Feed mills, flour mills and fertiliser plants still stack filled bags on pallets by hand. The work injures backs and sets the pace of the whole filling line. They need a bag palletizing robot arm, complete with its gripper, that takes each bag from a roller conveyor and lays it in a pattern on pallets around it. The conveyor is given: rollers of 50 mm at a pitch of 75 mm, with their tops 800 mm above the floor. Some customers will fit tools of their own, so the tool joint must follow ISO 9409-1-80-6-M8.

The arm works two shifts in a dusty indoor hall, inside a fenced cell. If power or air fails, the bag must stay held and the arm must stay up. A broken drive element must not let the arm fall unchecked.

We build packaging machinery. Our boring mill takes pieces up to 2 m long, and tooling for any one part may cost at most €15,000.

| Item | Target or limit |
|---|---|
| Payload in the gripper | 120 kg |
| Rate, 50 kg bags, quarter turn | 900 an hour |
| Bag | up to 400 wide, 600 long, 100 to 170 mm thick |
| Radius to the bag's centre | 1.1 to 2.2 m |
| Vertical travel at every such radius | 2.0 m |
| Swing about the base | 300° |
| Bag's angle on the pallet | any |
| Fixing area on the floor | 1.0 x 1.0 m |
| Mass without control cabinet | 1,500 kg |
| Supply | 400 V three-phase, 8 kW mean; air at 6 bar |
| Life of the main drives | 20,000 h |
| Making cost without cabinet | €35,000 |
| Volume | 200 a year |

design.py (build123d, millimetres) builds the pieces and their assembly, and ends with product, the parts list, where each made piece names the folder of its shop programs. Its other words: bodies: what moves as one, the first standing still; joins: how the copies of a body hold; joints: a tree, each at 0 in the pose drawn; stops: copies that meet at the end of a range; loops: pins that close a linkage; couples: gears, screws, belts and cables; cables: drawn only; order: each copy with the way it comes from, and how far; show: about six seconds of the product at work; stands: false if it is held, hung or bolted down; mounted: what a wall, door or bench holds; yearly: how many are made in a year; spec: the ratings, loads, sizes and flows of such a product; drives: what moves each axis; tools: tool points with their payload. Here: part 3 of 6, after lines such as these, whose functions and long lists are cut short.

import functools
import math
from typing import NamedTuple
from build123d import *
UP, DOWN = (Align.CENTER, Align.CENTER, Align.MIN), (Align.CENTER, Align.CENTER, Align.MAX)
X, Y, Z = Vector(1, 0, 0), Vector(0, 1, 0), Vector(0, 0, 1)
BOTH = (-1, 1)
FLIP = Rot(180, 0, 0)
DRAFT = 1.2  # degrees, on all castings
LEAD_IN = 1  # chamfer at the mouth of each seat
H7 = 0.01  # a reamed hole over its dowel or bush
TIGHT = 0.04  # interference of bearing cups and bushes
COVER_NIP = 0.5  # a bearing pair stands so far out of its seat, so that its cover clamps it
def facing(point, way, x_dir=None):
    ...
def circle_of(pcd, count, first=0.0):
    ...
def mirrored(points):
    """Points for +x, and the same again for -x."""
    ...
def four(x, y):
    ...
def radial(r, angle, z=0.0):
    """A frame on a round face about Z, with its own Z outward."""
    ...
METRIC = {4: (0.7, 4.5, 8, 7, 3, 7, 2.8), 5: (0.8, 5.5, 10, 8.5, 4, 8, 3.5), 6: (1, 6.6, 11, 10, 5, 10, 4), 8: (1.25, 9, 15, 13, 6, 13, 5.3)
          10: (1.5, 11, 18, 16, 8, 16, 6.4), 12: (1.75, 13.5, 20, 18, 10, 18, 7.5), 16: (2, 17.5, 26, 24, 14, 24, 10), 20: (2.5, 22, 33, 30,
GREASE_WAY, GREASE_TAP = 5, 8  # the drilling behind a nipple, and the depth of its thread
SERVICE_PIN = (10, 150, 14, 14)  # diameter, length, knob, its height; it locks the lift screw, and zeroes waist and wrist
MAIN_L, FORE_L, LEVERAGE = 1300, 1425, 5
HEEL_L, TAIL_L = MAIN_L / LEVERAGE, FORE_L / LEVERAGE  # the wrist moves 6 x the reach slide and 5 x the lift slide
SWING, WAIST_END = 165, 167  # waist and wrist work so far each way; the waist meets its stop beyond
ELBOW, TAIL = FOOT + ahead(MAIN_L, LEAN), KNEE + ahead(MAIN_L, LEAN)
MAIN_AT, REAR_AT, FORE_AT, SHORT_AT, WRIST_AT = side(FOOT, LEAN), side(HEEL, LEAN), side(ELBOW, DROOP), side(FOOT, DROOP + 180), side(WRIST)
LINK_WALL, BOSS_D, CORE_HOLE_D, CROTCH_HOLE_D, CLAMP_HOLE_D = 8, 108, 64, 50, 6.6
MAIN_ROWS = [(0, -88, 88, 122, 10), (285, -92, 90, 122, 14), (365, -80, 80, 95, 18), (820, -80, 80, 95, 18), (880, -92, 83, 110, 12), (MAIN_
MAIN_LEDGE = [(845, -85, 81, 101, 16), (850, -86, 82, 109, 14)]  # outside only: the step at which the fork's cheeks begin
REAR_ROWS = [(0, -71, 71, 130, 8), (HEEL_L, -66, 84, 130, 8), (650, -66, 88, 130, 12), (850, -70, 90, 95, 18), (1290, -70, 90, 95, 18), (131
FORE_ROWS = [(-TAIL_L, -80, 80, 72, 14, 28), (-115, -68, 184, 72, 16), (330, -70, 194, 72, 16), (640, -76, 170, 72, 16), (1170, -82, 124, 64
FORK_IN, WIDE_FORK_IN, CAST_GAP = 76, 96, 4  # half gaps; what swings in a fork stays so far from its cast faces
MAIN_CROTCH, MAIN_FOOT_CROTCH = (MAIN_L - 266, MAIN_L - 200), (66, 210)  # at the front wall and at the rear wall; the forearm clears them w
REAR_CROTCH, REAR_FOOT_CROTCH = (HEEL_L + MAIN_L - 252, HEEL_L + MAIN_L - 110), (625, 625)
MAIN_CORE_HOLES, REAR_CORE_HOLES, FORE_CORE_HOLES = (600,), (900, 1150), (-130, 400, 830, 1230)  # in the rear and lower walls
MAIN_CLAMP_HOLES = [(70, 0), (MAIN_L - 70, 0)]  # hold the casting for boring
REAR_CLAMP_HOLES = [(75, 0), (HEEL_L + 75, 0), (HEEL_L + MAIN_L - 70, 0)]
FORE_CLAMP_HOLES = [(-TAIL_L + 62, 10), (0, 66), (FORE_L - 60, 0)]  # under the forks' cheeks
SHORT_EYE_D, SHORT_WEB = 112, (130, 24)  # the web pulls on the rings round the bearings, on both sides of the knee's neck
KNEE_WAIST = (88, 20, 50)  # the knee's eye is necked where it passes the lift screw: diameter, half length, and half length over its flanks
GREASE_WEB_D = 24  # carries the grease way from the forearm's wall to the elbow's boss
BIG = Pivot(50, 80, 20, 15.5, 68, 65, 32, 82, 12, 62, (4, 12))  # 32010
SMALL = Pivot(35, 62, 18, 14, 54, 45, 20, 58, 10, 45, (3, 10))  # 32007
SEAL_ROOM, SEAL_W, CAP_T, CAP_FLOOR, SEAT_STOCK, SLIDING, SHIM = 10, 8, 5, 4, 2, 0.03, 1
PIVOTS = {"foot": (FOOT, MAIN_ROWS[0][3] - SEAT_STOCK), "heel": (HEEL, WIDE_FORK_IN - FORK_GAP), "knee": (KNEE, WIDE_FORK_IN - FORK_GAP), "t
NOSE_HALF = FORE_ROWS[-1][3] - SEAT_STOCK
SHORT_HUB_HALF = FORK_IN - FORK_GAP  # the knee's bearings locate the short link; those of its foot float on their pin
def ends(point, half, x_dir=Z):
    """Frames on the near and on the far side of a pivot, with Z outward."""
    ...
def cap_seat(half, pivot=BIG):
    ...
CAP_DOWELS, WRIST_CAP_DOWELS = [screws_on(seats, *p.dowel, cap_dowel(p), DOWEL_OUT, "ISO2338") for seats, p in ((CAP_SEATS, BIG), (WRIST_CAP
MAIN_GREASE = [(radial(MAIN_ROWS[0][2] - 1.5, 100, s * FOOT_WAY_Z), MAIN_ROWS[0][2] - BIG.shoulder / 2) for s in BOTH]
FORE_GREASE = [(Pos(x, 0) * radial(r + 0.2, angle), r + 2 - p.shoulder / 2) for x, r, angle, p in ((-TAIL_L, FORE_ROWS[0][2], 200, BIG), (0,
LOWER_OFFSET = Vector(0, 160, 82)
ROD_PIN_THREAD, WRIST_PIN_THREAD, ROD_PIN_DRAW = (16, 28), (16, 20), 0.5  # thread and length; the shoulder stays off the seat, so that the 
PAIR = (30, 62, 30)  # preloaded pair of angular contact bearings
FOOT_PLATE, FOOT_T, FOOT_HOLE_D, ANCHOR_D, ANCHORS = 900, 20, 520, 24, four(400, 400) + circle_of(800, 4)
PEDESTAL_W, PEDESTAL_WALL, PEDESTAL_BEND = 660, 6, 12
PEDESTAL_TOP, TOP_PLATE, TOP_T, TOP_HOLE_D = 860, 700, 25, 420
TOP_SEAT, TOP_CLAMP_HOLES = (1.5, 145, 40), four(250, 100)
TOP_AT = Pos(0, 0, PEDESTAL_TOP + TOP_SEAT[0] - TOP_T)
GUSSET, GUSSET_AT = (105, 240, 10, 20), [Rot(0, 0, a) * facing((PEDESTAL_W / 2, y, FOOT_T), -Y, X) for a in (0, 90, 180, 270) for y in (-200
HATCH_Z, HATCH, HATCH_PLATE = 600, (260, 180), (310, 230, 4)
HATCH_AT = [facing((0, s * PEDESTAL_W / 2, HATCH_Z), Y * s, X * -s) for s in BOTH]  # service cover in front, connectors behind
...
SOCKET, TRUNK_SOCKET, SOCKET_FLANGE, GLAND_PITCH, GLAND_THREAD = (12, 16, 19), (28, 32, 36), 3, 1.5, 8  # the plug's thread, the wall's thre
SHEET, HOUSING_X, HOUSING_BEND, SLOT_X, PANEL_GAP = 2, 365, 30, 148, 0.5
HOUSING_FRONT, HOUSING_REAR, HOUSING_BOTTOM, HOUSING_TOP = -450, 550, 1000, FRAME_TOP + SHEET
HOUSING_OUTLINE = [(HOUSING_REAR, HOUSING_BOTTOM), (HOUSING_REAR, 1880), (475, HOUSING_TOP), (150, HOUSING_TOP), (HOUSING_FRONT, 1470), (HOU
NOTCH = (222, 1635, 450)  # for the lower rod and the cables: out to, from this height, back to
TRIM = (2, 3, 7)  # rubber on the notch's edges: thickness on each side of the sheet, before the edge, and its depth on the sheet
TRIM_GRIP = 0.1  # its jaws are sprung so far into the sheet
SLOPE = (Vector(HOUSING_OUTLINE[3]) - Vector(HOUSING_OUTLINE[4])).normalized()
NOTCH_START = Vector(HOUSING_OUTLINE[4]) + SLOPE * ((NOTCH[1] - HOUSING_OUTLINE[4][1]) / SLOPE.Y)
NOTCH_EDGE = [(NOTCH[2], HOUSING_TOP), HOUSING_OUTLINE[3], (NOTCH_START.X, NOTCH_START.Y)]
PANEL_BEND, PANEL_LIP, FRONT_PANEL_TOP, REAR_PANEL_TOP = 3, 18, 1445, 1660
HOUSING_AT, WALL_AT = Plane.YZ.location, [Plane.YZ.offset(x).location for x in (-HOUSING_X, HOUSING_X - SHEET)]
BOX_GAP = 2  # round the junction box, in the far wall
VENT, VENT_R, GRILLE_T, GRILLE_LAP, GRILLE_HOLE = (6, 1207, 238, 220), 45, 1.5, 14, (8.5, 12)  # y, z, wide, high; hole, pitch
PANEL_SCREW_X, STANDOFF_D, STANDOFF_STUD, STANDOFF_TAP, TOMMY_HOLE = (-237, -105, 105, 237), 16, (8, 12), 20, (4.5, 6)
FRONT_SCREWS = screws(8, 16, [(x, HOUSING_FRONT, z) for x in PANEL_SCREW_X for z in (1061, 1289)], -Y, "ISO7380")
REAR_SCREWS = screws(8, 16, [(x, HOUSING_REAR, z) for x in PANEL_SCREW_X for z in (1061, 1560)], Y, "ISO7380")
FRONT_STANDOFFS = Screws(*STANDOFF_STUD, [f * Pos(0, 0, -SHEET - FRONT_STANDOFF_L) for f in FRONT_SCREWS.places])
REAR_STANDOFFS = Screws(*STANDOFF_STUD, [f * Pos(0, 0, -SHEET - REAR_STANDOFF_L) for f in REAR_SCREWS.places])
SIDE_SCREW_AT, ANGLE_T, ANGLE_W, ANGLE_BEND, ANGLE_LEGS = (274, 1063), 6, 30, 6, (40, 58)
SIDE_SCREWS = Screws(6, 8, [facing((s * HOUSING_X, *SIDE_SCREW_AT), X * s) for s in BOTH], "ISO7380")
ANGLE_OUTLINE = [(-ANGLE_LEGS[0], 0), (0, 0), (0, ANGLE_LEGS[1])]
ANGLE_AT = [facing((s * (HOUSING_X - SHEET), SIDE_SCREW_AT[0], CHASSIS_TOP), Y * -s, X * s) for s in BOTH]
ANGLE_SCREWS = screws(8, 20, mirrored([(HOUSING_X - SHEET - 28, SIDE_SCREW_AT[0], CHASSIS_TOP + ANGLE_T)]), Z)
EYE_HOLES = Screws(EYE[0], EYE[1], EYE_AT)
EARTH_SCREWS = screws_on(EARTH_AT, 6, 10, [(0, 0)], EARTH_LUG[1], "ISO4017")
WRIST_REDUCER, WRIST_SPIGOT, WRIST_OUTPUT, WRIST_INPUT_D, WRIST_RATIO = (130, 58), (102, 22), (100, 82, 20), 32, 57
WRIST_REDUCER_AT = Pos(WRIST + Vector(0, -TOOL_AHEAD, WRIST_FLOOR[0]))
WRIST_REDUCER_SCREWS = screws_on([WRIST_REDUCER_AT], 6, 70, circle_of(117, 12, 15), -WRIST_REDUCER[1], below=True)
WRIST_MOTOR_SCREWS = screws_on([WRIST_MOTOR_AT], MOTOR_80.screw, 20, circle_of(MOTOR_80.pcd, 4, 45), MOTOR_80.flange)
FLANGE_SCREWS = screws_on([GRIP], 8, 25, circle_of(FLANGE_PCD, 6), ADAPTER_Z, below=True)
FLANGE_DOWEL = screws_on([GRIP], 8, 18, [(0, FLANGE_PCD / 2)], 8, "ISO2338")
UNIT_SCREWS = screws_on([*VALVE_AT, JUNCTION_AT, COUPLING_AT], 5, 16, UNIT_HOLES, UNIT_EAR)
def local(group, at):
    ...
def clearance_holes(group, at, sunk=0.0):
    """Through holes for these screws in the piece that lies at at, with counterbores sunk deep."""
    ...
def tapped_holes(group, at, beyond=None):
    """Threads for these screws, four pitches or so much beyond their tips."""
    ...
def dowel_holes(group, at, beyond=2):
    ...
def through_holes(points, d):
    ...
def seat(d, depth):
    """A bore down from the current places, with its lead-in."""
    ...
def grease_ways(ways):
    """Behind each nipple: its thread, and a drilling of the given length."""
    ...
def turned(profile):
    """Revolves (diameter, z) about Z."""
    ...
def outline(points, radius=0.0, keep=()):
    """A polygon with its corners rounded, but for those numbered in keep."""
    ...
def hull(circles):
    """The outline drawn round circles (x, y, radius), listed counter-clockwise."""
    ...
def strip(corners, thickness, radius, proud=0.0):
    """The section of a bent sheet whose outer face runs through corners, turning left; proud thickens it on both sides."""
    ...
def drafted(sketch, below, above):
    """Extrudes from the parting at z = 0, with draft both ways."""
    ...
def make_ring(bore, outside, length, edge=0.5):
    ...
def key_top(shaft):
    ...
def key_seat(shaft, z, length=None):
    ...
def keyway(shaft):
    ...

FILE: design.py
def make_thrust_ring():
    outside, wide, _, _ = THRUST
    with BuildPart() as ring:
        add(Pos(0, 0, THRUST_RING_Z) * make_ring(THRUST_BORE + 0.1, outside - SLIDING, wide, 1))
        clearance_holes(THRUST_SCREWS, LIFT_SCREW_AT)
        grease_ways([(THRUST_GREASE, GREASE_TAP)])
    return ring.part


def make_thrust_sleeve():
    (_, wide, washer, high), low = THRUST, THRUST_RING_Z - 0.03
    with BuildPart() as sleeve:  # with its shaft washers, rollers and seal caps
        turned([(PAIR[0], -high), (washer - 16, -high), (washer, 8 - high), (washer, low), (THRUST_BORE, low), (THRUST_BORE, low + wide + 0.06), (washer, low + wide + 0.06), (washer, -8), (washer - 16, 0), (PAIR[0], 0)])
    return sleeve.part


def make_screw_brake(b, group, at):
    deep = HUB_BACK + b.hub_l + 6
    with BuildPart() as brake:
        turned([(b.hub + 0.2, 0), (b.outside - SLIDING, 0), (b.outside - SLIDING, b.length - 3), (b.outside - 6, b.length), (b.hub - 14, b.length), (b.hub - 14, deep), (b.hub + 0.2, deep)])
        with Locations(b.socket * Pos(0, 0, -1)):
            Cylinder(SOCKET[0] / 2, SOCKET_L + 1, align=UP)
        clearance_holes(group, at, b.sunk)
    return brake.part


def hub_middle(b):
    return HUB_BACK + b.hub_l / 2


def hub_set_screw(b):
    return radial(key_top(b.bore) + SET_SCREW[1], 0, hub_middle(b))


def make_brake_hub(b):
    with BuildPart() as part:
        add(Pos(0, 0, HUB_BACK) * make_ring(b.bore + 0.02, b.hub, b.hub_l))
        keyway(b.bore)
        with Locations(hub_set_screw(b)):
            Cylinder(SET_SCREW[0] / 2, 2 * SET_SCREW[1], mode=Mode.SUBTRACT)
    return part.part


def make_ball_nut(n):
    with BuildPart() as nut:
        turned([(n.spindle + 0.2, n.thick), (n.flange, n.thick), (n.flange, 0), (n.body - SLIDING, 0), (n.body - SLIDING, n.thick + 1 - n.length), (n.body - 2, n.thick - n.length), (n.spindle + 0.2, n.thick - n.length)])
        Box(n.flange + 1, n.flats, 3 * n.length, mode=Mode.INTERSECT)
        through_holes(n.holes, METRIC[n.screw][1])
        grease_ways([(n.grease, GREASE_TAP)])
    return nut.part


def make_safety_nut(n, size, group, at):
    """Its thread is drawn at the ball screw's major diameter."""
    thick, spigot = size
    with BuildPart() as nut:
        add(make_ring(n.spindle + 0.2, n.flange, thick))
        Box(n.flange + 1, n.flats, 3 * thick, mode=Mode.INTERSECT)
        if spigot:
            add(Pos(0, 0, -spigot) * make_ring(n.spindle + 0.2, n.body - NUT_PLAY, spigot + 1))
        clearance_holes(group, at)
    return nut.part


@functools.cache
def make_lock_nut():
    with BuildPart() as nut:
        add(make_ring(PAIR[0], *LOCK_NUT, 1))
        with PolarLocations(LOCK_NUT[0] / 2, 4):
            Box(5, 5, 3 * LOCK_NUT[1], mode=Mode.SUBTRACT)
    return nut.part


def make_outer_ring():
    _, track, outside, high = RING
    with BuildPart() as ring:
        turned([(track + 1, 0), (outside - 2.1, 0), (outside - 0.1, 1), (outside - 0.1, high - 1), (outside - 2, high), (track + 1, high), (track + 1, 34.6), (track + 20.2, 25), (track + 1, 15.4)])
        clearance_holes(OUTER_RING_SCREWS, RING_AT, 14)
        grease_ways([(RING_AT.inverse() * at, GREASE_TAP) for at in RING_GREASE])
    return ring.part


def make_inner_ring():
    bore, track, _, high = RING
    with BuildPart() as ring:  # with its rollers
        turned([(bore, RING_STEP), (track - 1, RING_STEP), (track - 1, 14.5), (track + 20, 25), (track - 1, 35.5), (track - 1, high + RING_STEP), (bore, high + RING_STEP)])
        tapped_holes(INNER_RING_SCREWS, RING_AT)
    return ring.part


def make_reducer_output():
    d, high = REDUCER_OUT
    with BuildPart() as output:
        turned([(REDUCER_IN[0], 0), (d - 2, 0), (d - 0.05, 1), (d - 0.05, 30), (d + 14, 37), (d + 14, high), (REDUCER_IN[0], high)])
        tapped_holes(OUTPUT_SCREWS, REDUCER_AT)
    return output.part


def make_reducer_case():
    (d, high), (body, low), (flange, under, over), (pilot, top), (discs, roof) = REDUCER_OUT, REDUCER_CASE, REDUCER_FLANGE, REDUCER_PILOT, REDUCER_DISCS
    with BuildPart() as case:
        turned([(d + 0.1, low), (body, low), (body, under), (flange, under), (flange, over), (pilot - 0.05, over), (pilot - 0.05, top - 1), (pilot - 2, top), (REDUCER_IN[1] + 0.1, top),
                (REDUCER_IN[1] + 0.1, roof + 0.1), (discs + 0.2, roof + 0.1), (discs + 0.2, high + 0.1), (d + 14.2, high + 0.1), (d + 14.2, 36.9), (d + 0.1, 29.9)])
        tapped_holes(CASE_SCREWS, REDUCER_AT)
    return case.part


REDUCER_SHAFT_TOP = BELT_Z + PULLEY_TOP - REDUCER_AT.position.Z


def make_reducer_input():
    (bore, d), (discs, roof) = REDUCER_IN, REDUCER_DISCS
    with BuildPart() as shaft:  # with its eccentrics and cycloid discs
        turned([(bore, REDUCER_OUT[1] + 0.2), (discs, REDUCER_OUT[1] + 0.2), (discs, roof), (d, roof), (d, REDUCER_SHAFT_TOP - 1), (d - 2, REDUCER_SHAFT_TOP), (bore, REDUCER_SHAFT_TOP)])
        key_seat(d, REDUCER_SHAFT_TOP - 22)
    return shaft.part


def make_wrist_case():
    (d, high), (spigot, top), (out, _, inside) = WRIST_REDUCER, WRIST_SPIGOT, WRIST_OUTPUT
    with BuildPart() as case:
        turned([(out + 0.1, -high), (d - 2, -high), (d, 1 - high), (d, 0), (spigot - 0.05, 0), (spigot - 0.05, top - 1), (spigot - 2, top), (MOTOR_80.pilot, top), (MOTOR_80.pilot, top - 5),
                (WRIST_INPUT_D + 0.1, top - 5), (WRIST_INPUT_D + 0.1, -3.9), (80.2, -3.9), (80.2, 0.1 - inside), (out + 6.2, 0.1 - inside), (out + 6.2, -40.1), (out + 0.1, -40.1)])
        clearance_holes(WRIST_REDUCER_SCREWS._replace(length=high), WRIST_REDUCER_AT)
        tapped_holes(WRIST_MOTOR_SCREWS, WRIST_REDUCER_AT)
    return case.part


def make_wrist_output():
    out, down, inside = WRIST_OUTPUT
    with BuildPart() as flange:
        turned([(0, 4 - down), (50, 4 - down), (50, -down), (out - 2, -down), (out - 0.04, 1 - down), (out - 0.04, -40), (out + 6, -40), (out + 6, -inside), (0, -inside)])
        tapped_holes(FLANGE_SCREWS, WRIST_REDUCER_AT)
        dowel_holes(FLANGE_DOWEL, WRIST_REDUCER_AT)
    return flange.part


def make_wrist_input():
    floor = WRIST_SPIGOT[1] - MOTOR_80.shaft_l - 1
    with BuildPart() as shaft:  # with its eccentrics and cycloid discs
        turned([(0, 0.2 - WRIST_OUTPUT[2]), (80, 0.2 - WRIST_OUTPUT[2]), (80, -4), (WRIST_INPUT_D, -4), (WRIST_INPUT_D, 17), (MOTOR_80.shaft, 17), (MOTOR_80.shaft, floor), (0, floor)])
        with Locations((0, 0, floor + 100)):
            keyway(MOTOR_80.shaft)
    return shaft.part


# ================================================================ Pedestal and base
def make_foot_plate():
    with BuildPart() as plate:
        with BuildSketch():
            RectangleRounded(FOOT_PLATE, FOOT_PLATE, 30)
        extrude(amount=FOOT_T)
        through_holes([(0, 0)], FOOT_HOLE_D)
        through_holes(ANCHORS, ANCHOR_D)
    return plate.part


PEDESTAL_OUTLINE = [(-PEDESTAL_W / 2, 0), (-PEDESTAL_W / 2, -PEDESTAL_W / 2), (PEDESTAL_W / 2, -PEDESTAL_W / 2), (PEDESTAL_W / 2, 0)]


@functools.cache
def make_pedestal_wall():
    at = Pos(0, 0, FOOT_T)
    with BuildPart() as wall:
        extrude(strip(PEDESTAL_OUTLINE, PEDESTAL_WALL, PEDESTAL_BEND), TOP_AT.position.Z - FOOT_T, dir=Z)
        with BuildSketch(Plane(at.inverse() * HATCH_AT[0])):
            RectangleRounded(*HATCH, 20)
        extrude(amount=-PEDESTAL_WALL, mode=Mode.SUBTRACT)
        tapped_holes(HATCH_SCREWS, at)
    return wall.part


def top_seats():
    """Milled seats for the base's feet, open to the plate's edges."""
    _, inner, corner = TOP_SEAT
    outer = TOP_PLATE / 2 + SEAT_R
    with BuildSketch() as seats:
        with Locations(*four((inner + outer) / 2, (inner + outer) / 2)):
            RectangleRounded(outer - inner, outer - inner, corner)
    return seats.sketch


def make_top_plate():
    with BuildPart() as plate:
        with BuildSketch():
            RectangleRounded(TOP_PLATE, TOP_PLATE, 30)
        extrude(amount=TOP_T)
        extrude(Pos(0, 0, TOP_T) * top_seats(), -TOP_SEAT[0], mode=Mode.SUBTRACT)
        through_holes([(0, 0)], TOP_HOLE_D)
        through_holes(TOP_CLAMP_HOLES, CLAMP_HOLE_D)
        for group in (BASE_BOLTS, EARTH_SCREWS):
            tapped_holes(group, TOP_AT)
        dowel_holes(BASE_DOWELS, TOP_AT, 10)
    return plate.part


@functools.cache
def make_gusset():
    out, high, thick, tip = GUSSET
    with BuildPart() as gusset:
        extrude(outline([(0, 14), (14, 0), (out, 0), (out, tip), (tip, high), (0, high)]), thick / 2, both=True)
    return gusset.part


def make_hatch(connectors):
    with BuildPart() as plate:
        with BuildSketch():
            RectangleRounded(*HATCH_PLATE[:2], 10)
        extrude(amount=HATCH_PLATE[2])
        clearance_holes(HATCH_SCREWS, HATCH_AT[1])
        if connectors:
            for at, (_, cut, _) in zip(CONNECTOR_AT, CONNECTORS):
                with Locations(HATCH_AT[1].inverse() * at):
                    Box(*cut, 20, mode=Mode.SUBTRACT)
            tapped_holes(CONNECTOR_SCREWS, HATCH_AT[1])
            through_holes([HATCH_AT[1].inverse() * AIR_INLET_AT], AIR_THREAD[0])
    return plate.part


def base_casting(stock=0.0):
    """The parting lies at the floor's underside; stock: left on the feet."""
    top = RING_SEAT + PILOT_DEPTH - BASE_PAD
    with BuildPart() as casting:
        drafted(outline(four(BASE_W / 2, BASE_W / 2)[:2] + four(BASE_W / 2, BASE_W / 2)[:1:-1], BASE_CORNER), 0, BASE_FLOOR - BASE_PAD)
        with BuildSketch() as feet:
            with Locations(*four((BASE_W - BASE_PAD_W) / 2 - 8, (BASE_W - BASE_PAD_W) / 2 - 8)):
                RectangleRounded(BASE_PAD_W, BASE_PAD_W, BASE_CORNER)
        drafted(feet.sketch, BASE_PAD + stock, 0)
        floor = BASE_FLOOR - BASE_PAD
        turned([(DRUM_BORE - 12, floor), (DRUM_D[0], floor), (DRUM_D[0] - 10, floor + 6), (DRUM_D[1], top), (DRUM_BORE + 4, top), (DRUM_BORE, floor + 6)])
        with BuildSketch() as hole:
            Circle(BASE_HOLE_D / 2)
        extrude(hole.sketch, floor, taper=-DRAFT, mode=Mode.SUBTRACT)
    return Pos(0, 0, BASE_PAD) * casting.part


def stop_seats():
    """Milled seats for the waist's stop blocks, open to the base's edge."""
    inner, long, corner = WAIST_STOP_SEAT
    with BuildSketch() as seats:
        with Locations(*[FLEX_AT.inverse() * f for f in WAIST_STOP_AT]):
            with Locations((inner - WAIST_STOP_R + WAIST_STOP[0], 0)):
                RectangleRounded(2 * WAIST_STOP[0], long, corner)
    return seats.sketch


def make_base():
    with BuildPart() as base:
        add(base_casting())
        with Locations((0, 0, RING_SEAT + PILOT_DEPTH)):
            seat(RING[2], PILOT_DEPTH)
        with Locations((0, 0, BASE_SEAT)):
            Cylinder(FLEX_SEAT_D / 2, SEAT_STOCK, align=UP, mode=Mode.SUBTRACT)
        extrude(Pos(0, 0, BASE_SEAT) * stop_seats(), SEAT_STOCK, mode=Mode.SUBTRACT)
        through_holes(BASE_CLAMP_HOLES, CLAMP_HOLE_D)  # clamp holes
        with local(BASE_BOLTS, BASE_AT):
            Cylinder(BASE_BOLT_SEAT_D / 2, 10, align=UP, mode=Mode.SUBTRACT)
        clearance_holes(BASE_BOLTS, BASE_AT)
        dowel_holes(BASE_DOWELS, BASE_AT, 10)
        for group in (OUTER_RING_SCREWS, FLEX_SCREWS):
            tapped_holes(group, BASE_AT)
        for place in WAIST_STOP_AT:
            at = WAIST_STOP_AT[0] * place.inverse() * BASE_AT
            tapped_holes(WAIST_STOP_SCREWS, at)
            dowel_holes(WAIST_STOP_DOWELS, at, 7)
    return base.part


def make_flex_disc():
    bore, outside, thick = FLEX_DISC
    with BuildPart() as disc:
        Cylinder(outside / 2, thick, align=UP)
        through_holes([(0, 0)], bore)
        for group in (FLEX_SCREWS, OUTPUT_SCREWS):
            clearance_holes(group, FLEX_AT)
    return disc.part

def waist_stop_face(x):
    """Half the width of the stop's head, x from its middle: its faces lie square to the buffers at the ends of the swing."""
    short = math.radians(180 - WAIST_END)
    return ((WAIST_STOP_R + x) * math.sin(short) - WAIST_LUG[1] / 2 - BUFFER[1]) / math.cos(short)


def make_waist_stop():
    wide, long, high = WAIST_STOP
    with BuildPart() as block:
        Box(wide, long, WAIST_STOP_FOOT, align=UP)
        extrude(outline([(x, s * waist_stop_face(x)) for x, s in ((-wide / 2, -1), (wide / 2, -1), (wide / 2, 1), (-wide / 2, 1))]), high)
        clearance_holes(WAIST_STOP_SCREWS, WAIST_STOP_AT[0])
        dowel_holes(WAIST_STOP_DOWELS, WAIST_STOP_AT[0], 7)
        with Locations((0, 0, high)):
            Cylinder((SERVICE_PIN[0] + H7) / 2, ZERO_DEPTH, align=DOWN, mode=Mode.SUBTRACT)
    return block.part


def make_waist_lug():
    with BuildPart() as lug:
        Box(*WAIST_LUG, align=DOWN)
        tapped_holes(WAIST_LUG_SCREWS, WAIST_LUG_AT)
        with Locations(WAIST_LUG_AT.inverse() * WAIST_BUFFER_AT[0]):
            Cylinder(BUFFER[2] / 2, WAIST_LUG[1], align=DOWN, mode=Mode.SUBTRACT)
    return lug.part


# ================================================================ Frame
def post_seats(posts, at):
    with Locations(*[at.inverse() * f for f in posts]):
        Cylinder((TALL_POST_D + H7) / 2, TALL_POST, align=UP, mode=Mode.SUBTRACT)


def make_chassis():
    w, (ear, front, rear) = CHEEK_X + CHEEK_T, EAR
    half = [(w, FRAME_FRONT), (w, front - 30), (ear, front + 20), (ear, rear - 20), (w, rear + 30), (w, CHASSIS_REAR)]
    with BuildPart() as chassis:
        extrude(outline(half + [(-x, y) for x, y in half[::-1]], 8), CHASSIS_T)
        with BuildSketch():  # lightened ahead of the ring
            with Locations((0, -275)):
                RectangleRounded(380, 60, 25)
        extrude(amount=CHASSIS_T, mode=Mode.SUBTRACT)
        with Locations(FLIP):
            Cylinder((RING[1] - 0.9) / 2, CHASSIS_RECESS, align=DOWN, mode=Mode.SUBTRACT)
            with Locations((0, 0, -CHASSIS_RECESS)):
                seat(REDUCER_PILOT[0], CHASSIS_T)
        with BuildSketch(Plane.XY.offset(CHASSIS_T)):
            for x, y, wide, long in CHEEK_SEATS:
                with Locations((x, y)):
                    RectangleRounded(wide, long, SEAT_R)
        extrude(amount=-FRAME_SEAT, mode=Mode.SUBTRACT)
        for group in (WAIST_LUG_SCREWS, LOCK_BLOCK_SCREWS):
            clearance_holes(group, CHASSIS_AT)
        post_seats(TALL_POST_AT, CHASSIS_AT)
        through_holes([CHASSIS_AT.inverse() * f for f in WAIST_NUT_AT], SWITCH_TAP)
        through_holes([(WAIST_STOP_R, 0)], SERVICE_PIN[0] + H7)
        for group in (INNER_RING_SCREWS, CASE_SCREWS, CHEEK_SCREWS):
            clearance_holes(group, CHASSIS_AT, 14)
        for group in (POST_SCREWS._replace(places=POST_SCREWS.places[:4] + POST_SCREWS.places[8:]), BRIDGE_SCREWS, TUBE_SCREWS, ANGLE_SCREWS):
            tapped_holes(group, CHASSIS_AT, 20)
        for group in (BRAKE_PLATE_SCREWS, EARTH_SCREWS, UNIT_SCREWS, JACK_BLOCK_SCREWS):
            tapped_holes(group, CHASSIS_AT)
        dowel_holes(CHEEK_DOWELS, CHASSIS_AT, 10)
        with Locations(Pos(0, LIFT_SCREW_Y) * FLIP):
            seat(BELT_HOLE_D, CHASSIS_T)
        for at, deep in zip(BELT_WELL_AT, (BELT_WELL[1], CHASSIS_T)):
            with Locations(CHASSIS_AT.inverse() * at):
                Cylinder(BELT_WELL[0] / 2, deep, align=DOWN, mode=Mode.SUBTRACT)
    return chassis.part


def lift_rail_seat():
    """y from, to and z from, to."""
    return LIFT_RAIL_Y - (RAIL[0] + GUIDE_PLAY) / 2, LIFT_RAIL_Y + (RAIL[0] + GUIDE_PLAY) / 2, LIFT_RAIL_Z - LIFT_RAIL_L / 2 - 8, LIFT_RAIL_Z + LIFT_RAIL_L / 2 + 8


def make_cheek(far):
    at, (y0, y1, z0, z1) = CHEEK_AT[far], lift_rail_seat()
    with BuildPart() as cheek:
        extrude(outline(CHEEK_OUTLINE, WINDOW_R, keep=(0, 1, 2, 3, 4, 5, 10, 11, 12, 13)), CHEEK_T)
        for window in CHEEK_WINDOWS:
            extrude(outline(window, WINDOW_R), CHEEK_T, mode=Mode.SUBTRACT)
        with BuildSketch(Plane.XY.offset(0 if far else CHEEK_T)):
            with Locations(((y0 + y1) / 2, (z0 + z1) / 2)):
                RectangleRounded(y1 - y0, z1 - z0, SEAT_R)
        extrude(amount=RAIL_SEAT, both=True, mode=Mode.SUBTRACT)
        extrude(Pos(0, 0, 0 if far else CHEEK_T) * outline(CHEEK_PAD, SEAT_R, keep=(2,)), FRAME_SEAT, both=True, mode=Mode.SUBTRACT)
        if not far:
            front, rear, top = MOTOR_NOTCH
            extrude(outline([(front, CHEEK_FOOT), (rear, CHEEK_FOOT), (rear, top), (front, top)], WINDOW_R), CHEEK_T, mode=Mode.SUBTRACT)
        for group in (BEAM_SCREWS, FRONT_PLATE_SCREWS, TAIL_PLATE_SCREWS, STOP_SCREWS):
            clearance_holes(group, at)
        tapped_holes(LIFT_RAIL_SCREWS, at, 20)
        for group in (CHEEK_SCREWS, REAR_PLATE_SCREWS, EYE_HOLES, BOX_SCREWS, CLIP_SCREW):
            tapped_holes(group, at)
        for group in (CHEEK_DOWELS, BEAM_DOWELS, STOP_DOWELS, FRONT_PLATE_DOWELS):
            dowel_holes(group, at)
        through_holes([at.inverse() * TAIL_PLATE_DOWELS.places[far]], METRIC[TAIL_PLATE_DOWELS.d][1])
        through_holes(CHEEK_CLAMP_HOLES, CLAMP_HOLE_D)
        if far:
            through_holes([at.inverse() * f for f in SWITCH_NUT_AT], SWITCH_TAP)
    return cheek.part


def make_front_plate():
    low, high = CHASSIS_TOP + FRAME_SEAT, BEAM_Z - FRAME_SEAT  # its cut edges touch nothing
    half = [(PAD_FACE, low), (PAD_FACE, high), (TONGUE[0] + 30, high), (TONGUE[0], TONGUE[1])]
    with BuildPart() as plate:
        extrude(outline(half + [(-x, z) for x, z in half[::-1]]), FRONT_PLATE_T)
        with BuildSketch():
            with Locations((0, REACH_SCREW_Z - REACH_BELT.centres + SLOT_OFFSET)):
                RectangleRounded(MOTOR_WINDOW, MOTOR_WINDOW + TENSION_SLOT, 8)
            with Locations(*mirrored([FRONT_WINDOW[:2]])):
                RectangleRounded(*FRONT_WINDOW[2:], WINDOW_R)
        extrude(amount=FRONT_PLATE_T, mode=Mode.SUBTRACT)
        with Locations((0, REACH_SCREW_Z, FRONT_PLATE_T)):
            seat(SUPPORT[0], FRONT_PLATE_T)
        for group in (SUPPORT_SCREWS, POST_SCREWS._replace(places=POST_SCREWS.places[4:8]), FRONT_STANDOFFS, JACK_BLOCK_SCREWS):
            tapped_holes(group, FRONT_PLATE_AT, 20)
        tapped_holes(FRONT_PLATE_SCREWS, FRONT_PLATE_AT)
        dowel_holes(FRONT_PLATE_DOWELS, FRONT_PLATE_AT)
        through_holes([FRONT_PLATE_AT.inverse() * BELT_SWITCH_AT[0]], METRIC[BELT_SWITCH[0]][1])
        tapped_holes(BUFFER_HOLES, FRONT_PLATE_AT, 20)
    return plate.part


def make_rear_plate():
    w = CHEEK_X + CHEEK_T
    with BuildPart() as plate:
        extrude(outline([(-w, CHASSIS_TOP), (w, CHASSIS_TOP), (w, REAR_PLATE_TOP), (-w, REAR_PLATE_TOP)], 8), REAR_PLATE_T)
        with BuildSketch():
            with Locations((0, REAR_WINDOW[2])):
                RectangleRounded(*REAR_WINDOW[:2], 40)
        extrude(amount=REAR_PLATE_T, mode=Mode.SUBTRACT)
        clearance_holes(REAR_PLATE_SCREWS, REAR_PLATE_AT)
        for group in (REAR_STANDOFFS, EARTH_SCREWS):
            tapped_holes(group, REAR_PLATE_AT)
    return plate.part


@functools.cache
def make_rail_beam():
    inner, outer, shoulder = BEAM_IN - REACH_RAIL_X, PAD_FACE - REACH_RAIL_X, RAIL[0] / 2
    with BuildPart() as beam:
        extrude(Plane.XZ * outline([(inner, 0), (outer, 0), (outer, BEAM_H + BEAM_SHOULDER), (shoulder, BEAM_H + BEAM_SHOULDER), (shoulder, BEAM_H), (inner, BEAM_H)]), BEAM_L / 2, both=True)
        tapped_holes(REACH_RAIL_SCREWS, BEAM_AT[1])
        tapped_holes(BEAM_SCREWS, BEAM_AT[1])
        dowel_holes(BEAM_DOWELS, BEAM_AT[1])
        for at in BEAM_AT:  # at both ends, so that one beam serves either side
            clearance_holes(TAIL_PLATE_SCREWS, at)
            dowel_holes(TAIL_PLATE_DOWELS, at, CHEEK_T)
    return beam.part


def make_tail_plate():
    low, high, (inner, outer, top, bottom) = BEAM_Z - REACH_SCREW_Z, REACH_RAIL_Z - REACH_SCREW_Z, TAIL_PLATE_DIP
    half = [(outer, bottom), (BEAM_IN, low - 20), (BEAM_IN, high), (outer, high), (outer, top), (inner, top), (inner, TAIL_PLATE_R)]
    with BuildPart() as plate:
        extrude(outline(half + [(-x, z) for x, z in half[::-1]]), TAIL_PLATE_T)
        through_holes([(0, 0)], REACH_NUT.spindle + 4)
        with Locations((0, 0, TAIL_PLATE_T)):
            seat(FLOATING[1], FLOATING[2] + 4)
        tapped_holes(TAIL_PLATE_SCREWS, TAIL_PLATE_AT)
        dowel_holes(TAIL_PLATE_DOWELS, TAIL_PLATE_AT)
        for group in (BUFFER_HOLES, REACH_BRAKE_SCREWS):
            tapped_holes(group, TAIL_PLATE_AT, 20)
    return plate.part


@functools.cache
def make_support():
    (body, top), (flange, thick), (_, bore, width) = SUPPORT, SUPPORT_FLANGE, PAIR
    face = COVER_NIP - width
    with BuildPart() as housing:
        turned([(bore + 2, face), (flange - 2, face), (flange, face + 1), (flange, thick - width), (body - SLIDING, thick - width), (body - SLIDING, top - 1), (body - 2 - SLIDING, top),
                (SUPPORT_LIP_D, top), (SUPPORT_LIP_D, 0), (bore, 0), (bore, face + 1)])
        clearance_holes(SUPPORT_SCREWS, REACH_SCREW_AT)
        tapped_holes(COVER_SCREWS, REACH_SCREW_AT)
        through_holes([REACH_SENSED], BELT_SWITCH_TAP)
    return housing.part


@functools.cache
def make_cover():
    with BuildPart() as cover:
        add(make_ring(COVER[1], COVER[0], COVER[2]))
        through_holes(COVER_HOLES, METRIC[COVER_SCREWS.d][1])
    return cover.part


def motor_seat(m, posts, slot_angle):
    with Locations((0, 0, MOTOR_PLATE_T)):
        seat(m.pilot, MOTOR_PLATE_T)
    through_holes(circle_of(m.pcd, 4, 45), m.screw)
    with BuildSketch() as slots:  # the belt is tightened along these
        with Locations(*[Vector(post) - (X * SLOT_OFFSET).rotate(Axis.Z, slot_angle) for post in posts]):
            SlotCenterToCenter(TENSION_SLOT, METRIC[POST_SCREWS.d][1], rotation=slot_angle)
    extrude(slots.sketch, MOTOR_PLATE_T, mode=Mode.SUBTRACT)


@functools.cache
def make_motor_plate():
    with BuildPart() as plate:
        with BuildSketch():
            RectangleRounded(*MOTOR_PLATE, 12)
        extrude(amount=MOTOR_PLATE_T)
        motor_seat(MOTOR_130, MOTOR_POSTS, 0)
    return plate.part


def make_lift_motor_plate():
    with BuildPart() as plate:
        extrude(outline(LIFT_MOTOR_PLATE, 12), MOTOR_PLATE_T)
        motor_seat(MOTOR_180, LIFT_MOTOR_POSTS, LIFT_BELT_ANGLE)
        through_holes(LIFT_MOTOR_CLAMP_HOLES, CLAMP_HOLE_D)
    return plate.part


def make_post():
    return make_ring(METRIC[POST_SCREWS.d][1], POST_D, POST)


def make_tall_post():
    return make_ring(METRIC[BRIDGE_SCREWS.d][1], TALL_POST_D - POST_FIT, TALL_POST)


@functools.cache
def make_jack_block():
    with BuildPart() as block:
        Box(*JACK_BLOCK, align=UP)
        clearance_holes(JACK_BLOCK_SCREWS, JACK_AT[0])
        tapped_holes(JACK_SCREWS, JACK_AT[0])
    return block.part


def make_lock_block():
    (_, wide, high), (arm, thick) = LOCK_BLOCK, LOCK_ARM
    with BuildPart() as block:
        with Locations((LOCK_BLOCK_X, 0)):
            Box(*LOCK_BLOCK, align=(Align.MIN, Align.CENTER, Align.MIN))
            Box(arm, wide, high - thick, align=(Align.MIN, Align.CENTER, Align.MIN), mode=Mode.SUBTRACT)
        through_holes([PIN_LOCKED], SERVICE_PIN[0] + H7)
        through_holes([LIFT_SENSED], BELT_SWITCH_TAP)
        tapped_holes(LOCK_BLOCK_SCREWS, LOCK_BLOCK_AT)
    return block.part


def make_bridge():
    wide, front, rear = BRIDGE
    with BuildPart() as bridge:
        extrude(outline([(-wide / 2, front), (wide / 2, front), (wide / 2, rear), (-wide / 2, rear)], 14), BRIDGE_T)
        through_holes([(0, 0)], THRUST[2] + 2)
        with Locations(FLIP):
            seat(THRUST[0], THRUST_SUNK)
        tapped_holes(THRUST_SCREWS, BRIDGE_AT, 20)
        clearance_holes(BRIDGE_SCREWS, BRIDGE_AT)
        through_holes(BRIDGE_CLAMP_HOLES, CLAMP_HOLE_D)
        post_seats(TALL_POST_AT[:len(BRIDGE_POSTS)], BRIDGE_AT)
        through_holes([PIN_LOCKED, PIN_PARKED, LIFT_SENSED], LOCK_HOLE_D)
    return bridge.part


def make_brake_plate():
    bore, outside, thick = BRAKE_PLATE
    rim, spigot, end = LIFT_BRAKE.outside, BELT_HOLE_D - SLIDING, -thick - BRAKE_PILOT
    with BuildPart() as plate:
        turned([(bore, 0), (rim, 0), (rim, BRAKE_PILOT - LEAD_IN), (rim + 2 * LEAD_IN, BRAKE_PILOT), (outside - 2 * LEAD_IN, BRAKE_PILOT), (outside, BRAKE_PILOT - LEAD_IN), (outside, -thick),
                (spigot, -thick), (spigot, LEAD_IN + end), (spigot - 2 * LEAD_IN, end), (bore, end)])
        clearance_holes(BRAKE_PLATE_SCREWS, BRAKE_AT)
        tapped_holes(BRAKE_SCREWS, BRAKE_AT)
    return plate.part


def make_tube_plate():
    with BuildPart() as plate:
        extrude(hull([(0, 0, TUBE[0] / 2 + 16), (*TUBE_POSTS[1], 17), (*TUBE_POSTS[0], 17)]), TUBE_PLATE_T)
        through_holes([(0, 0)], TUBE[0] + 0.4)
        clearance_holes(TUBE_SCREWS, TUBE_PLATE_AT)
    return plate.part


def make_tube(d, wall, length):
    with BuildPart() as tube:
        with BuildSketch():
            Circle(d / 2)
            Circle(d / 2 - wall, mode=Mode.SUBTRACT)
        extrude(amount=length)
    return tube.part


@functools.cache
def make_stop_block():
    long, wide, high = STOP_BLOCK
    with BuildPart() as block:
        with Locations((CHEEK_X - STOP_X, 0, -high)):
            Box(long, wide, high, align=(Align.MAX, Align.CENTER, Align.MIN))
            Box(STOP_LEG[0], wide, STOP_LEG[1], align=(Align.MAX, Align.CENTER, Align.MIN))
        dowel_holes(STOP_DOWELS, STOP_AT[0])
        tapped_holes(STOP_SCREWS, STOP_AT[0])
        tapped_holes(BUFFER_HOLES, STOP_AT[0], high)
    return block.part


def make_reach_carriage():
    """Its far corners trip the overtravel switches, and so are only broken."""
    with BuildPart() as plate:
        extrude(outline([(-CARRIAGE_W / 2, CARRIAGE_Y[0]), (CARRIAGE_W / 2, CARRIAGE_Y[0]), (CARRIAGE_W / 2, CARRIAGE_Y[1]), (-CARRIAGE_W / 2, CARRIAGE_Y[1])], 1), CARRIAGE_T)
        clearance_holes(BRACKET_SCREWS, CARRIAGE_AT, 12)
        tapped_holes(REACH_BLOCK_SCREWS, CARRIAGE_AT)
        for group in (SHAFT_BLOCK_SCREWS, LUG_SCREWS):
            tapped_holes(group, CARRIAGE_AT, 20)
        dowel_holes(SHAFT_BLOCK_DOWELS, CARRIAGE_AT)
    return plate.part


@functools.cache
def make_shaft_block():
    r, half, feet = SHAFT_BLOCK
    side_view = [(-FOOT_HEIGHT, half), (feet - FOOT_HEIGHT, half), (feet - FOOT_HEIGHT, r), (0, r)]
    with BuildPart() as block:
        extrude(outline(side_view + [(x, -y) for x, y in side_view[::-1]], 9, keep=(0, 1, 3, 4, 6, 7)), BIG.cheek)
        Cylinder(r, BIG.cheek, align=UP)
        with Locations((0, 0, BIG.cheek)):
            seat(BIG.spigot, BIG.cheek)
        clearance_holes(SHAFT_BLOCK_SCREWS, SHAFT_BLOCK_AT[1])
        dowel_holes(SHAFT_BLOCK_DOWELS, SHAFT_BLOCK_AT[1])
        dowel_holes(CAP_DOWELS, SHAFT_BLOCK_AT[1], 1)
    return block.part


def make_nut_bracket():
    thick = BRACKET_Y[1] - BRACKET_Y[0]
    with BuildPart() as bracket:
        with Locations((0, (BRACKET_BELOW - CARRIAGE_Z + REACH_SCREW_Z) / 2, 0)):
            Box(BRACKET_W, CARRIAGE_Z - REACH_SCREW_Z + BRACKET_BELOW, thick, align=DOWN)
        with Locations((0, 0, -SEAT_STOCK)):
            Cylinder(REACH_NUT.flange / 2 + NUT_PLAY, SEAT_STOCK, align=UP, mode=Mode.SUBTRACT)
            seat(REACH_NUT.body + NUT_PLAY, thick)
        tapped_holes(NUT_SCREWS, BRACKET_AT)
        tapped_holes(SAFETY_SCREWS, BRACKET_AT)
        tapped_holes(BRACKET_SCREWS, BRACKET_AT)
    return bracket.part


def make_rod_lug():
    (y, z), (front, rear, high), floor = (LOWER_OFFSET.Y, LOWER_OFFSET.Z), LUG_FOOT, -FOOT_HEIGHT
    with BuildPart() as lug:
        extrude(outline([(front, floor), (rear, floor), (rear, floor + high), (y + 0.9 * LUG_R, z - 0.4 * LUG_R), (y - 0.8 * LUG_R, z + 0.55 * LUG_R), (36, floor + high + 22), (36, floor + high), (front, floor + high)], 7, keep=(0, 1, 3, 4, 7)), LUG_T)
        with Locations((y, z)):
            Cylinder(LUG_R, LUG_T, align=UP)
        through_holes([(y, z)], ROD_PIN_THREAD[0])
        clearance_holes(LUG_SCREWS, LUG_AT)
    return lug.part


def lift_carriage_casting(stock=0.0):
    """Parted at the pin's height. stock: left on the pads and on the boss's ends, where it carries the draft."""
    half, slope = PIVOTS["heel"][1], math.tan(math.radians(DRAFT))
    with BuildPart() as casting:
        beam = [(NECK_W / 2, 0), (NECK_W / 2, LIFT_BEAM_Y[0]), (PAD_X - 10, LIFT_BEAM_Y[0]), (PAD_X - 10, LIFT_BEAM_Y[1])]
        drafted(outline(beam + [(-x, y) for x, y in beam[::-1]], NECK_R, keep=(2, 3, 4, 5)), -LIFT_BEAM_Z[0], LIFT_BEAM_Z[1])
        out = PAD_OUT + SEAT_STOCK + PAD_Z[1] * slope
        for s in BOTH:
            drafted(outline([(s * (PAD_X - PAD_T), PAD_Y[0]), (s * out, PAD_Y[0]), (s * out, PAD_Y[1]), (s * (PAD_X - PAD_T), PAD_Y[1])]), -PAD_Z[0], PAD_Z[1])
        if not stock:
            Box(2 * PAD_OUT, 1000, 1000, mode=Mode.INTERSECT)
        with BuildSketch(Plane.XY.offset(LIFT_BEAM_Z[0])):
            with Locations((0, NECK_POCKET[0])):
                RectangleRounded(*NECK_POCKET[1:], 14)
        extrude(amount=LIFT_BEAM_Z[1] - LIFT_BEAM_Z[0] - LIFT_FLOOR, taper=2 * DRAFT, mode=Mode.SUBTRACT)
        add(Plane.YZ * drum(HEEL_BOSS_D, half, stock))
    return casting.part


def lift_beam_core():
    """One room in the beam, about its middle, with its hole through the lower wall."""
    (wide, long, corner), half = LIFT_ROOM, (LIFT_BEAM_Z[1] - LIFT_BEAM_Z[0]) / 2
    with BuildPart() as core:
        Box(wide, long, 2 * (half - LIFT_FLOOR))
        fillet(core.edges(), corner)
        Cylinder(LIFT_CORE_HOLE_D / 2, half, align=DOWN)
    return Pos(0, 0, sum(LIFT_BEAM_Z) / 2) * core.part


def drum(d, half, stock):
    """A boss about Z that lies in the parting y = 0; with stock, its ends have their draft."""
    with BuildPart() as boss:
        Cylinder(d / 2, 2 * (half + 2 * stock))
        if stock:
            rim, ridge = half + stock, half + stock + (d / 2 + 1) * math.tan(math.radians(DRAFT))
            extrude(Plane.YZ * outline([(-d / 2 - 1, -rim), (0, -ridge), (d / 2 + 1, -rim), (d / 2 + 1, rim), (0, ridge), (-d / 2 - 1, rim)]), d, both=True, mode=Mode.INTERSECT)
    return boss.part

def bearing_seats(p, x, half):
    """For a pair of taper roller bearings and their seals, about Z."""
    through_holes([(x, 0)], p.shoulder)
    with Locations(Pos(x, 0, half), Pos(x, 0, -half) * FLIP):
        Cylinder(p.bearing / 2 + 4, SEAT_STOCK + 1, align=UP, mode=Mode.SUBTRACT)
        seat(p.bearing - TIGHT, SEAL_ROOM + p.width)


def pad_reliefs():
    """In y and z; each runs out over the pad's corner."""
    _, front, long = PAD_RELIEF
    with BuildSketch() as reliefs:
        with Locations(*[(PAD_Y[1], z) for z in PAD_Z]):
            RectangleRounded(2 * (PAD_Y[1] - front), 2 * long, 10.5)
    return reliefs.sketch


def make_lift_carriage():
    half = PIVOTS["heel"][1]
    with BuildPart() as carriage:
        add(lift_carriage_casting())
        with Locations(*LIFT_ROOM_AT):
            add(lift_beam_core(), mode=Mode.SUBTRACT)
        Cylinder(BIG.shoulder / 2, 2 * half, rotation=(0, 90, 0), mode=Mode.SUBTRACT)
        with Locations(*ends(Vector(), half)):
            seat(BIG.bearing - TIGHT, SEAL_ROOM + BIG.width)
        with BuildSketch(*[Plane.YZ.offset(s * PAD_OUT) for s in BOTH]):
            with Locations(*BLOCK_SLOT_AT):
                RectangleRounded(*BLOCK_SLOT)
        extrude(amount=PAD_OUT - PAD_X, both=True, mode=Mode.SUBTRACT)
        extrude(Plane.YZ.offset(PAD_OUT) * pad_reliefs(), -PAD_RELIEF[0], mode=Mode.SUBTRACT)
        with Locations(LIFT_CARRIAGE_AT.inverse() * LIFT_NUT_AT):
            Cylinder(LIFT_NUT.flange / 2 + 2, SEAT_STOCK, align=UP, mode=Mode.SUBTRACT)
            seat(LIFT_NUT.body + NUT_PLAY, 100)
        for group in (LIFT_NUT_SCREWS, LIFT_BLOCK_SCREWS):
            tapped_holes(group, LIFT_CARRIAGE_AT)
        through_holes(LIFT_CLAMP_HOLES, CLAMP_HOLE_D)
        grease_ways(HEEL_GREASE)
    return carriage.part


@functools.cache
def make_guide_shim():
    with BuildPart() as shim:
        Box(*GUIDE_SHIM, align=UP)
        clearance_holes(LIFT_BLOCK_SCREWS, GUIDE_SHIM_AT[0])
    return shim.part


def make_board():
    with BuildPart() as board:
        Box(*BOARD, align=UP)
        through_holes(BOARD_HOLES, 4.3)
        through_holes(PLUG_PEGS, PLUG_PEG_D)
        through_holes([(CELL_AT[0] + u, CELL_AT[1] + v) for u, v in CELL_HOLES], CELL_HOLE_D)
    return board.part


# ================================================================ Housing
def make_band(far):
    """Front, slope, top and back of one half, folded from one strip."""
    s = BOTH[far]
    with BuildPart() as band:
        extrude(Pos(0, 0, s * SLOT_X) * strip(HOUSING_OUTLINE, SHEET, HOUSING_BEND), HOUSING_X - SHEET - SLOT_X, dir=Z * s)
        if far:
            out = Z.cross(SLOPE) * 30
            corners = [NOTCH_START + out, NOTCH_START - out, Vector(NOTCH[2], NOTCH[1]), Vector(NOTCH[2], HOUSING_TOP + 50), Vector(HOUSING_FRONT, HOUSING_TOP + 50)]
            extrude(outline([(p.X, p.Y) for p in corners]), NOTCH[0], mode=Mode.SUBTRACT)
        for group in (FRONT_SCREWS, REAR_SCREWS, EYE_HOLES):
            clearance_holes(group, HOUSING_AT)
    return band.part


def make_edge_trim():
    jaw, back, deep = TRIM
    with BuildPart() as trim:
        extrude(Pos(0, 0, NOTCH[0] - back) * strip(NOTCH_EDGE, SHEET, HOUSING_BEND, jaw), back + deep, dir=Z)
        extrude(Pos(0, 0, NOTCH[0]) * strip(NOTCH_EDGE, SHEET, HOUSING_BEND, -TRIM_GRIP), deep, dir=Z, mode=Mode.SUBTRACT)
    return trim.part


@functools.cache
def make_end_trim():
    jaw, back, deep = TRIM
    with BuildPart() as trim:
        with BuildSketch():
            with Locations((deep, 0)):
                Rectangle(back + deep, SHEET + 2 * jaw, align=(Align.MAX, Align.CENTER))
                Rectangle(deep, SHEET - 2 * TRIM_GRIP, align=(Align.MAX, Align.CENTER), mode=Mode.SUBTRACT)
        extrude(amount=NOTCH[0] - back - SLOT_X)
    return trim.part


def make_side_wall(far):
    """Covers the band's edge but for half its thickness, which takes the corner weld."""
    y, z, wide, high = VENT
    with BuildPart() as wall:
        with BuildSketch():
            add(outline(HOUSING_OUTLINE, HOUSING_BEND + SHEET, keep=(0, 5)))
            add(strip(HOUSING_OUTLINE, SHEET / 2, HOUSING_BEND + SHEET / 2), mode=Mode.SUBTRACT)
            add(outline([(y + i * wide / 2, z + j * high / 2) for i, j in ((-1, -1), (1, -1), (1, 1), (-1, 1))], VENT_R, keep=(0, 2)), mode=Mode.SUBTRACT)
            if far:
                with Locations((BOX_AT.position.Y, BOX_AT.position.Z)):
                    RectangleRounded(*[size + 2 * BOX_GAP for size in BOX[:2]], BOX_R + BOX_GAP, mode=Mode.SUBTRACT)
        extrude(amount=SHEET)
        clearance_holes(SIDE_SCREWS, WALL_AT[0])
    return wall.part


@functools.cache
def make_grille():
    (wide, high), (d, pitch) = VENT[2:], GRILLE_HOLE
    rise = pitch * math.sqrt(3) / 2
    spots = [(pitch * (i + j % 2 / 2), rise * j) for j in range(-12, 13) for i in range(-12, 13)]
    holes = [Pos(x, y) * Wire.make_circle(d / 2) for x, y in spots if abs(x) < wide / 2 - d / 2 and abs(y) < high / 2 - d / 2]
    with BuildPart() as grille:
        with BuildSketch(mode=Mode.PRIVATE) as blank:
            RectangleRounded(wide + 2 * GRILLE_LAP, high + 2 * GRILLE_LAP, 10)
        extrude(Face(blank.wire(), holes), GRILLE_T, clean=False)
    return grille.part


def make_panel(corners, group):
    with BuildPart() as panel:
        extrude(strip(corners, SHEET, PANEL_BEND), SLOT_X - PANEL_GAP, both=True)
        clearance_holes(group, HOUSING_AT)
    return panel.part


@functools.cache
def make_standoff(length):
    d, stud = STANDOFF_STUD
    with BuildPart() as standoff:
        turned([(0, -stud), (d - 1.6, -stud), (d, 0.8 - stud), (d, -2.5), (d - 1.8, -2.5), (d - 1.8, 0), (STANDOFF_D, 0), (STANDOFF_D, length - 0.5), (STANDOFF_D - 1, length), (d, length), (d, length - STANDOFF_TAP), (0, length - STANDOFF_TAP)])
        with Locations(facing((0, 0, TOMMY_HOLE[1]), X)):
            Cylinder(TOMMY_HOLE[0] / 2, 2 * STANDOFF_D, mode=Mode.SUBTRACT)
    return standoff.part


@functools.cache
def make_wall_angle():
    with BuildPart() as angle:
        extrude(strip(ANGLE_OUTLINE, ANGLE_T, ANGLE_BEND), ANGLE_W / 2, both=True)
        clearance_holes(ANGLE_SCREWS, ANGLE_AT[1])
        tapped_holes(SIDE_SCREWS, ANGLE_AT[1])
    return angle.part


# ================================================================ Links: hollow castings, parted in the arm's plane
def link_edge(y, half, bevel, way):
    edge = y - way * (half - bevel) * math.tan(math.radians(DRAFT))
    return [(0, edge - way * bevel, -half), (0, edge, bevel - half), (0, y, 0), (0, edge, half - bevel), (0, edge - way * bevel, half)]


def link_section(x, low, high, half, bevel, tilt=0):
    return Pos(x, 0) * Rot(0, 0, tilt) * Wire.make_polygon(link_edge(high, half, bevel, 1) + link_edge(low, half, bevel, -1)[::-1])


def link_end(row, way):
    x, _, r, half, bevel, tilt = (*row, 0)[:6]
    face = Pos(x, 0) * Rot(0, 0, tilt) * Face(Wire.make_polygon([(0, 0, -half), *link_edge(r, half, bevel, 1), (0, 0, half)]))
    return Solid.revolve(face, 180, Axis((x, 0, 0), (0, 0, way)))


def link_body(rows):
    with BuildPart() as body:
        loft([Face(link_section(*row)) for row in rows], ruled=True)
        add([link_end(rows[0], 1), link_end(rows[-1], -1)])
    return body.part


def link_core(rows, pins, holes, hole_side, forks=()):
    """The room inside a link: bosses stay round the pins. forks: (half gap, from x at the low wall, at the high wall, way out)."""
    inside = [(r[0], r[1] + LINK_WALL, r[2] - LINK_WALL, r[3] - LINK_WALL, max(r[4] - 4, 5), *r[5:]) for r in rows]
    with BuildPart() as core:
        loft([Face(link_section(*row)) for row in inside], ruled=True)
        with Locations(*[(x, 0) for x in pins]):
            Cylinder(BOSS_D / 2 + 6 * bool(forks), 400, mode=Mode.SUBTRACT)
        with Locations(*[facing((x, hole_side * 30, 0), Y * hole_side) for x in holes]):
            Cylinder(CORE_HOLE_D / 2, 110, align=UP)
        for half, low, high, out in forks:
            lean = (high - low) / 180
            if out > 0:  # a floor under the upper fork, with a hole for the core
                extrude(outline([(low - 35 * lean - LINK_WALL, -125), (low - 35 * lean, -125), (high + 35 * lean, 125), (high + 35 * lean - LINK_WALL, 125)]), 120, both=True, mode=Mode.SUBTRACT)
                with Locations(facing(((low + high) / 2, 0, 0), X)):
                    Cylinder(CROTCH_HOLE_D / 2, 60)
            drafted(outline([(low - 35 * lean, -125), (out, -125), (out, 125), (high + 35 * lean, 125)]), half, half)
    return core.part


def cheek_seats(p, point, at, half):
    """Faced seats and bores for the caps in a fork's two cheeks."""
    with Locations(*[at.inverse() * f for f in ends(point, cap_seat(half, p))]):
        Cylinder(p.cap / 2 + 2, SEAT_STOCK + 1, align=UP, mode=Mode.SUBTRACT)
        seat(p.spigot, p.cheek + 1)


def foot_seal_seats():
    """The foot's two bearings lie in separate cheeks: each has a second seal toward the fork."""
    with Locations(*[f * Pos(0, 0, PIVOTS["foot"][1] - SEAL_ROOM - BIG.width) for f in (Pos(), FLIP)]):
        Cone(BIG.shoulder / 2, BIG.shoulder / 2 + LEAD_IN, LEAD_IN, align=DOWN, mode=Mode.SUBTRACT)


@functools.cache
def main_link_casting():
    forks = [(FORK_IN, *MAIN_FOOT_CROTCH, -150), (FORK_IN, *MAIN_CROTCH, MAIN_L + 150)]
    return link_body(sorted(MAIN_ROWS + MAIN_LEDGE)), link_core(MAIN_ROWS, (0, MAIN_L), MAIN_CORE_HOLES, 1, forks)


def make_main_link():
    body, core = main_link_casting()
    with BuildPart() as link:
        add(body)
        add(core, mode=Mode.SUBTRACT)
        bearing_seats(BIG, 0, PIVOTS["foot"][1])
        foot_seal_seats()
        grease_ways(MAIN_GREASE)
        cheek_seats(BIG, ELBOW, MAIN_AT, PIVOTS["elbow"][1])
        dowel_holes(CAP_DOWELS, MAIN_AT, 1)
        through_holes(MAIN_CLAMP_HOLES, CLAMP_HOLE_D)
    return link.part


@functools.cache
def rear_link_casting():
    top = HEEL_L + MAIN_L
    forks = [(WIDE_FORK_IN, *REAR_FOOT_CROTCH, -140), (FORK_IN, *REAR_CROTCH, top + 150)]
    return link_body(REAR_ROWS), link_core(REAR_ROWS, (0, HEEL_L, top), REAR_CORE_HOLES, 1, forks)


def make_rear_link():
    body, core = rear_link_casting()
    with BuildPart() as link:
        add(body)
        add(core, mode=Mode.SUBTRACT)
        for name in ("heel", "knee", "tail"):
            cheek_seats(BIG, PIVOTS[name][0], REAR_AT, PIVOTS[name][1])
        dowel_holes(CAP_DOWELS, REAR_AT, 1)
        through_holes(REAR_CLAMP_HOLES, CLAMP_HOLE_D)
    return link.part


@functools.cache
def forearm_casting():
    with BuildPart() as core:
        add(link_core(FORE_ROWS, (-TAIL_L, 0, FORE_L), FORE_CORE_HOLES, -1))
        with Locations(FORE_GREASE[1][0]):
            Cylinder(GREASE_WEB_D / 2, FORE_GREASE[1][1], align=DOWN, mode=Mode.SUBTRACT)
    return link_body(FORE_ROWS), core.part


def make_forearm():
    body, core = forearm_casting()
    with BuildPart() as link:
        add(body)
        add(core, mode=Mode.SUBTRACT)
        bearing_seats(BIG, -TAIL_L, PIVOTS["tail"][1])
        bearing_seats(BIG, 0, PIVOTS["elbow"][1])
        bearing_seats(SMALL, FORE_L, NOSE_HALF)
        grease_ways(FORE_GREASE)
        through_holes(FORE_CLAMP_HOLES, CLAMP_HOLE_D)
    return link.part


def short_link_casting(stock=0.0):
    """Parted through both pins."""
    (wide, thick), (waist, land, flank) = SHORT_WEB, KNEE_WAIST
    with BuildPart() as neck:
        turned([(waist, -land), (SHORT_EYE_D + 2, -flank), (SHORT_EYE_D + 2, flank), (waist, land)])
    with BuildPart() as casting:
        add(drum(SHORT_EYE_D, SHORT_HUB_HALF, stock))
        add(Pos(TAIL_L, 0) * drum(SHORT_EYE_D, PIVOTS["knee"][1], stock))
        add(Pos(TAIL_L, 0) * neck.part, mode=Mode.SUBTRACT)
        extrude(Plane.YZ * outline([(-thick / 2, 4 - wide / 2), (0, -wide / 2), (thick / 2, 4 - wide / 2), (thick / 2, wide / 2 - 4), (0, wide / 2), (-thick / 2, wide / 2 - 4)], 6, keep=(1, 4)), TAIL_L)
    return casting.part
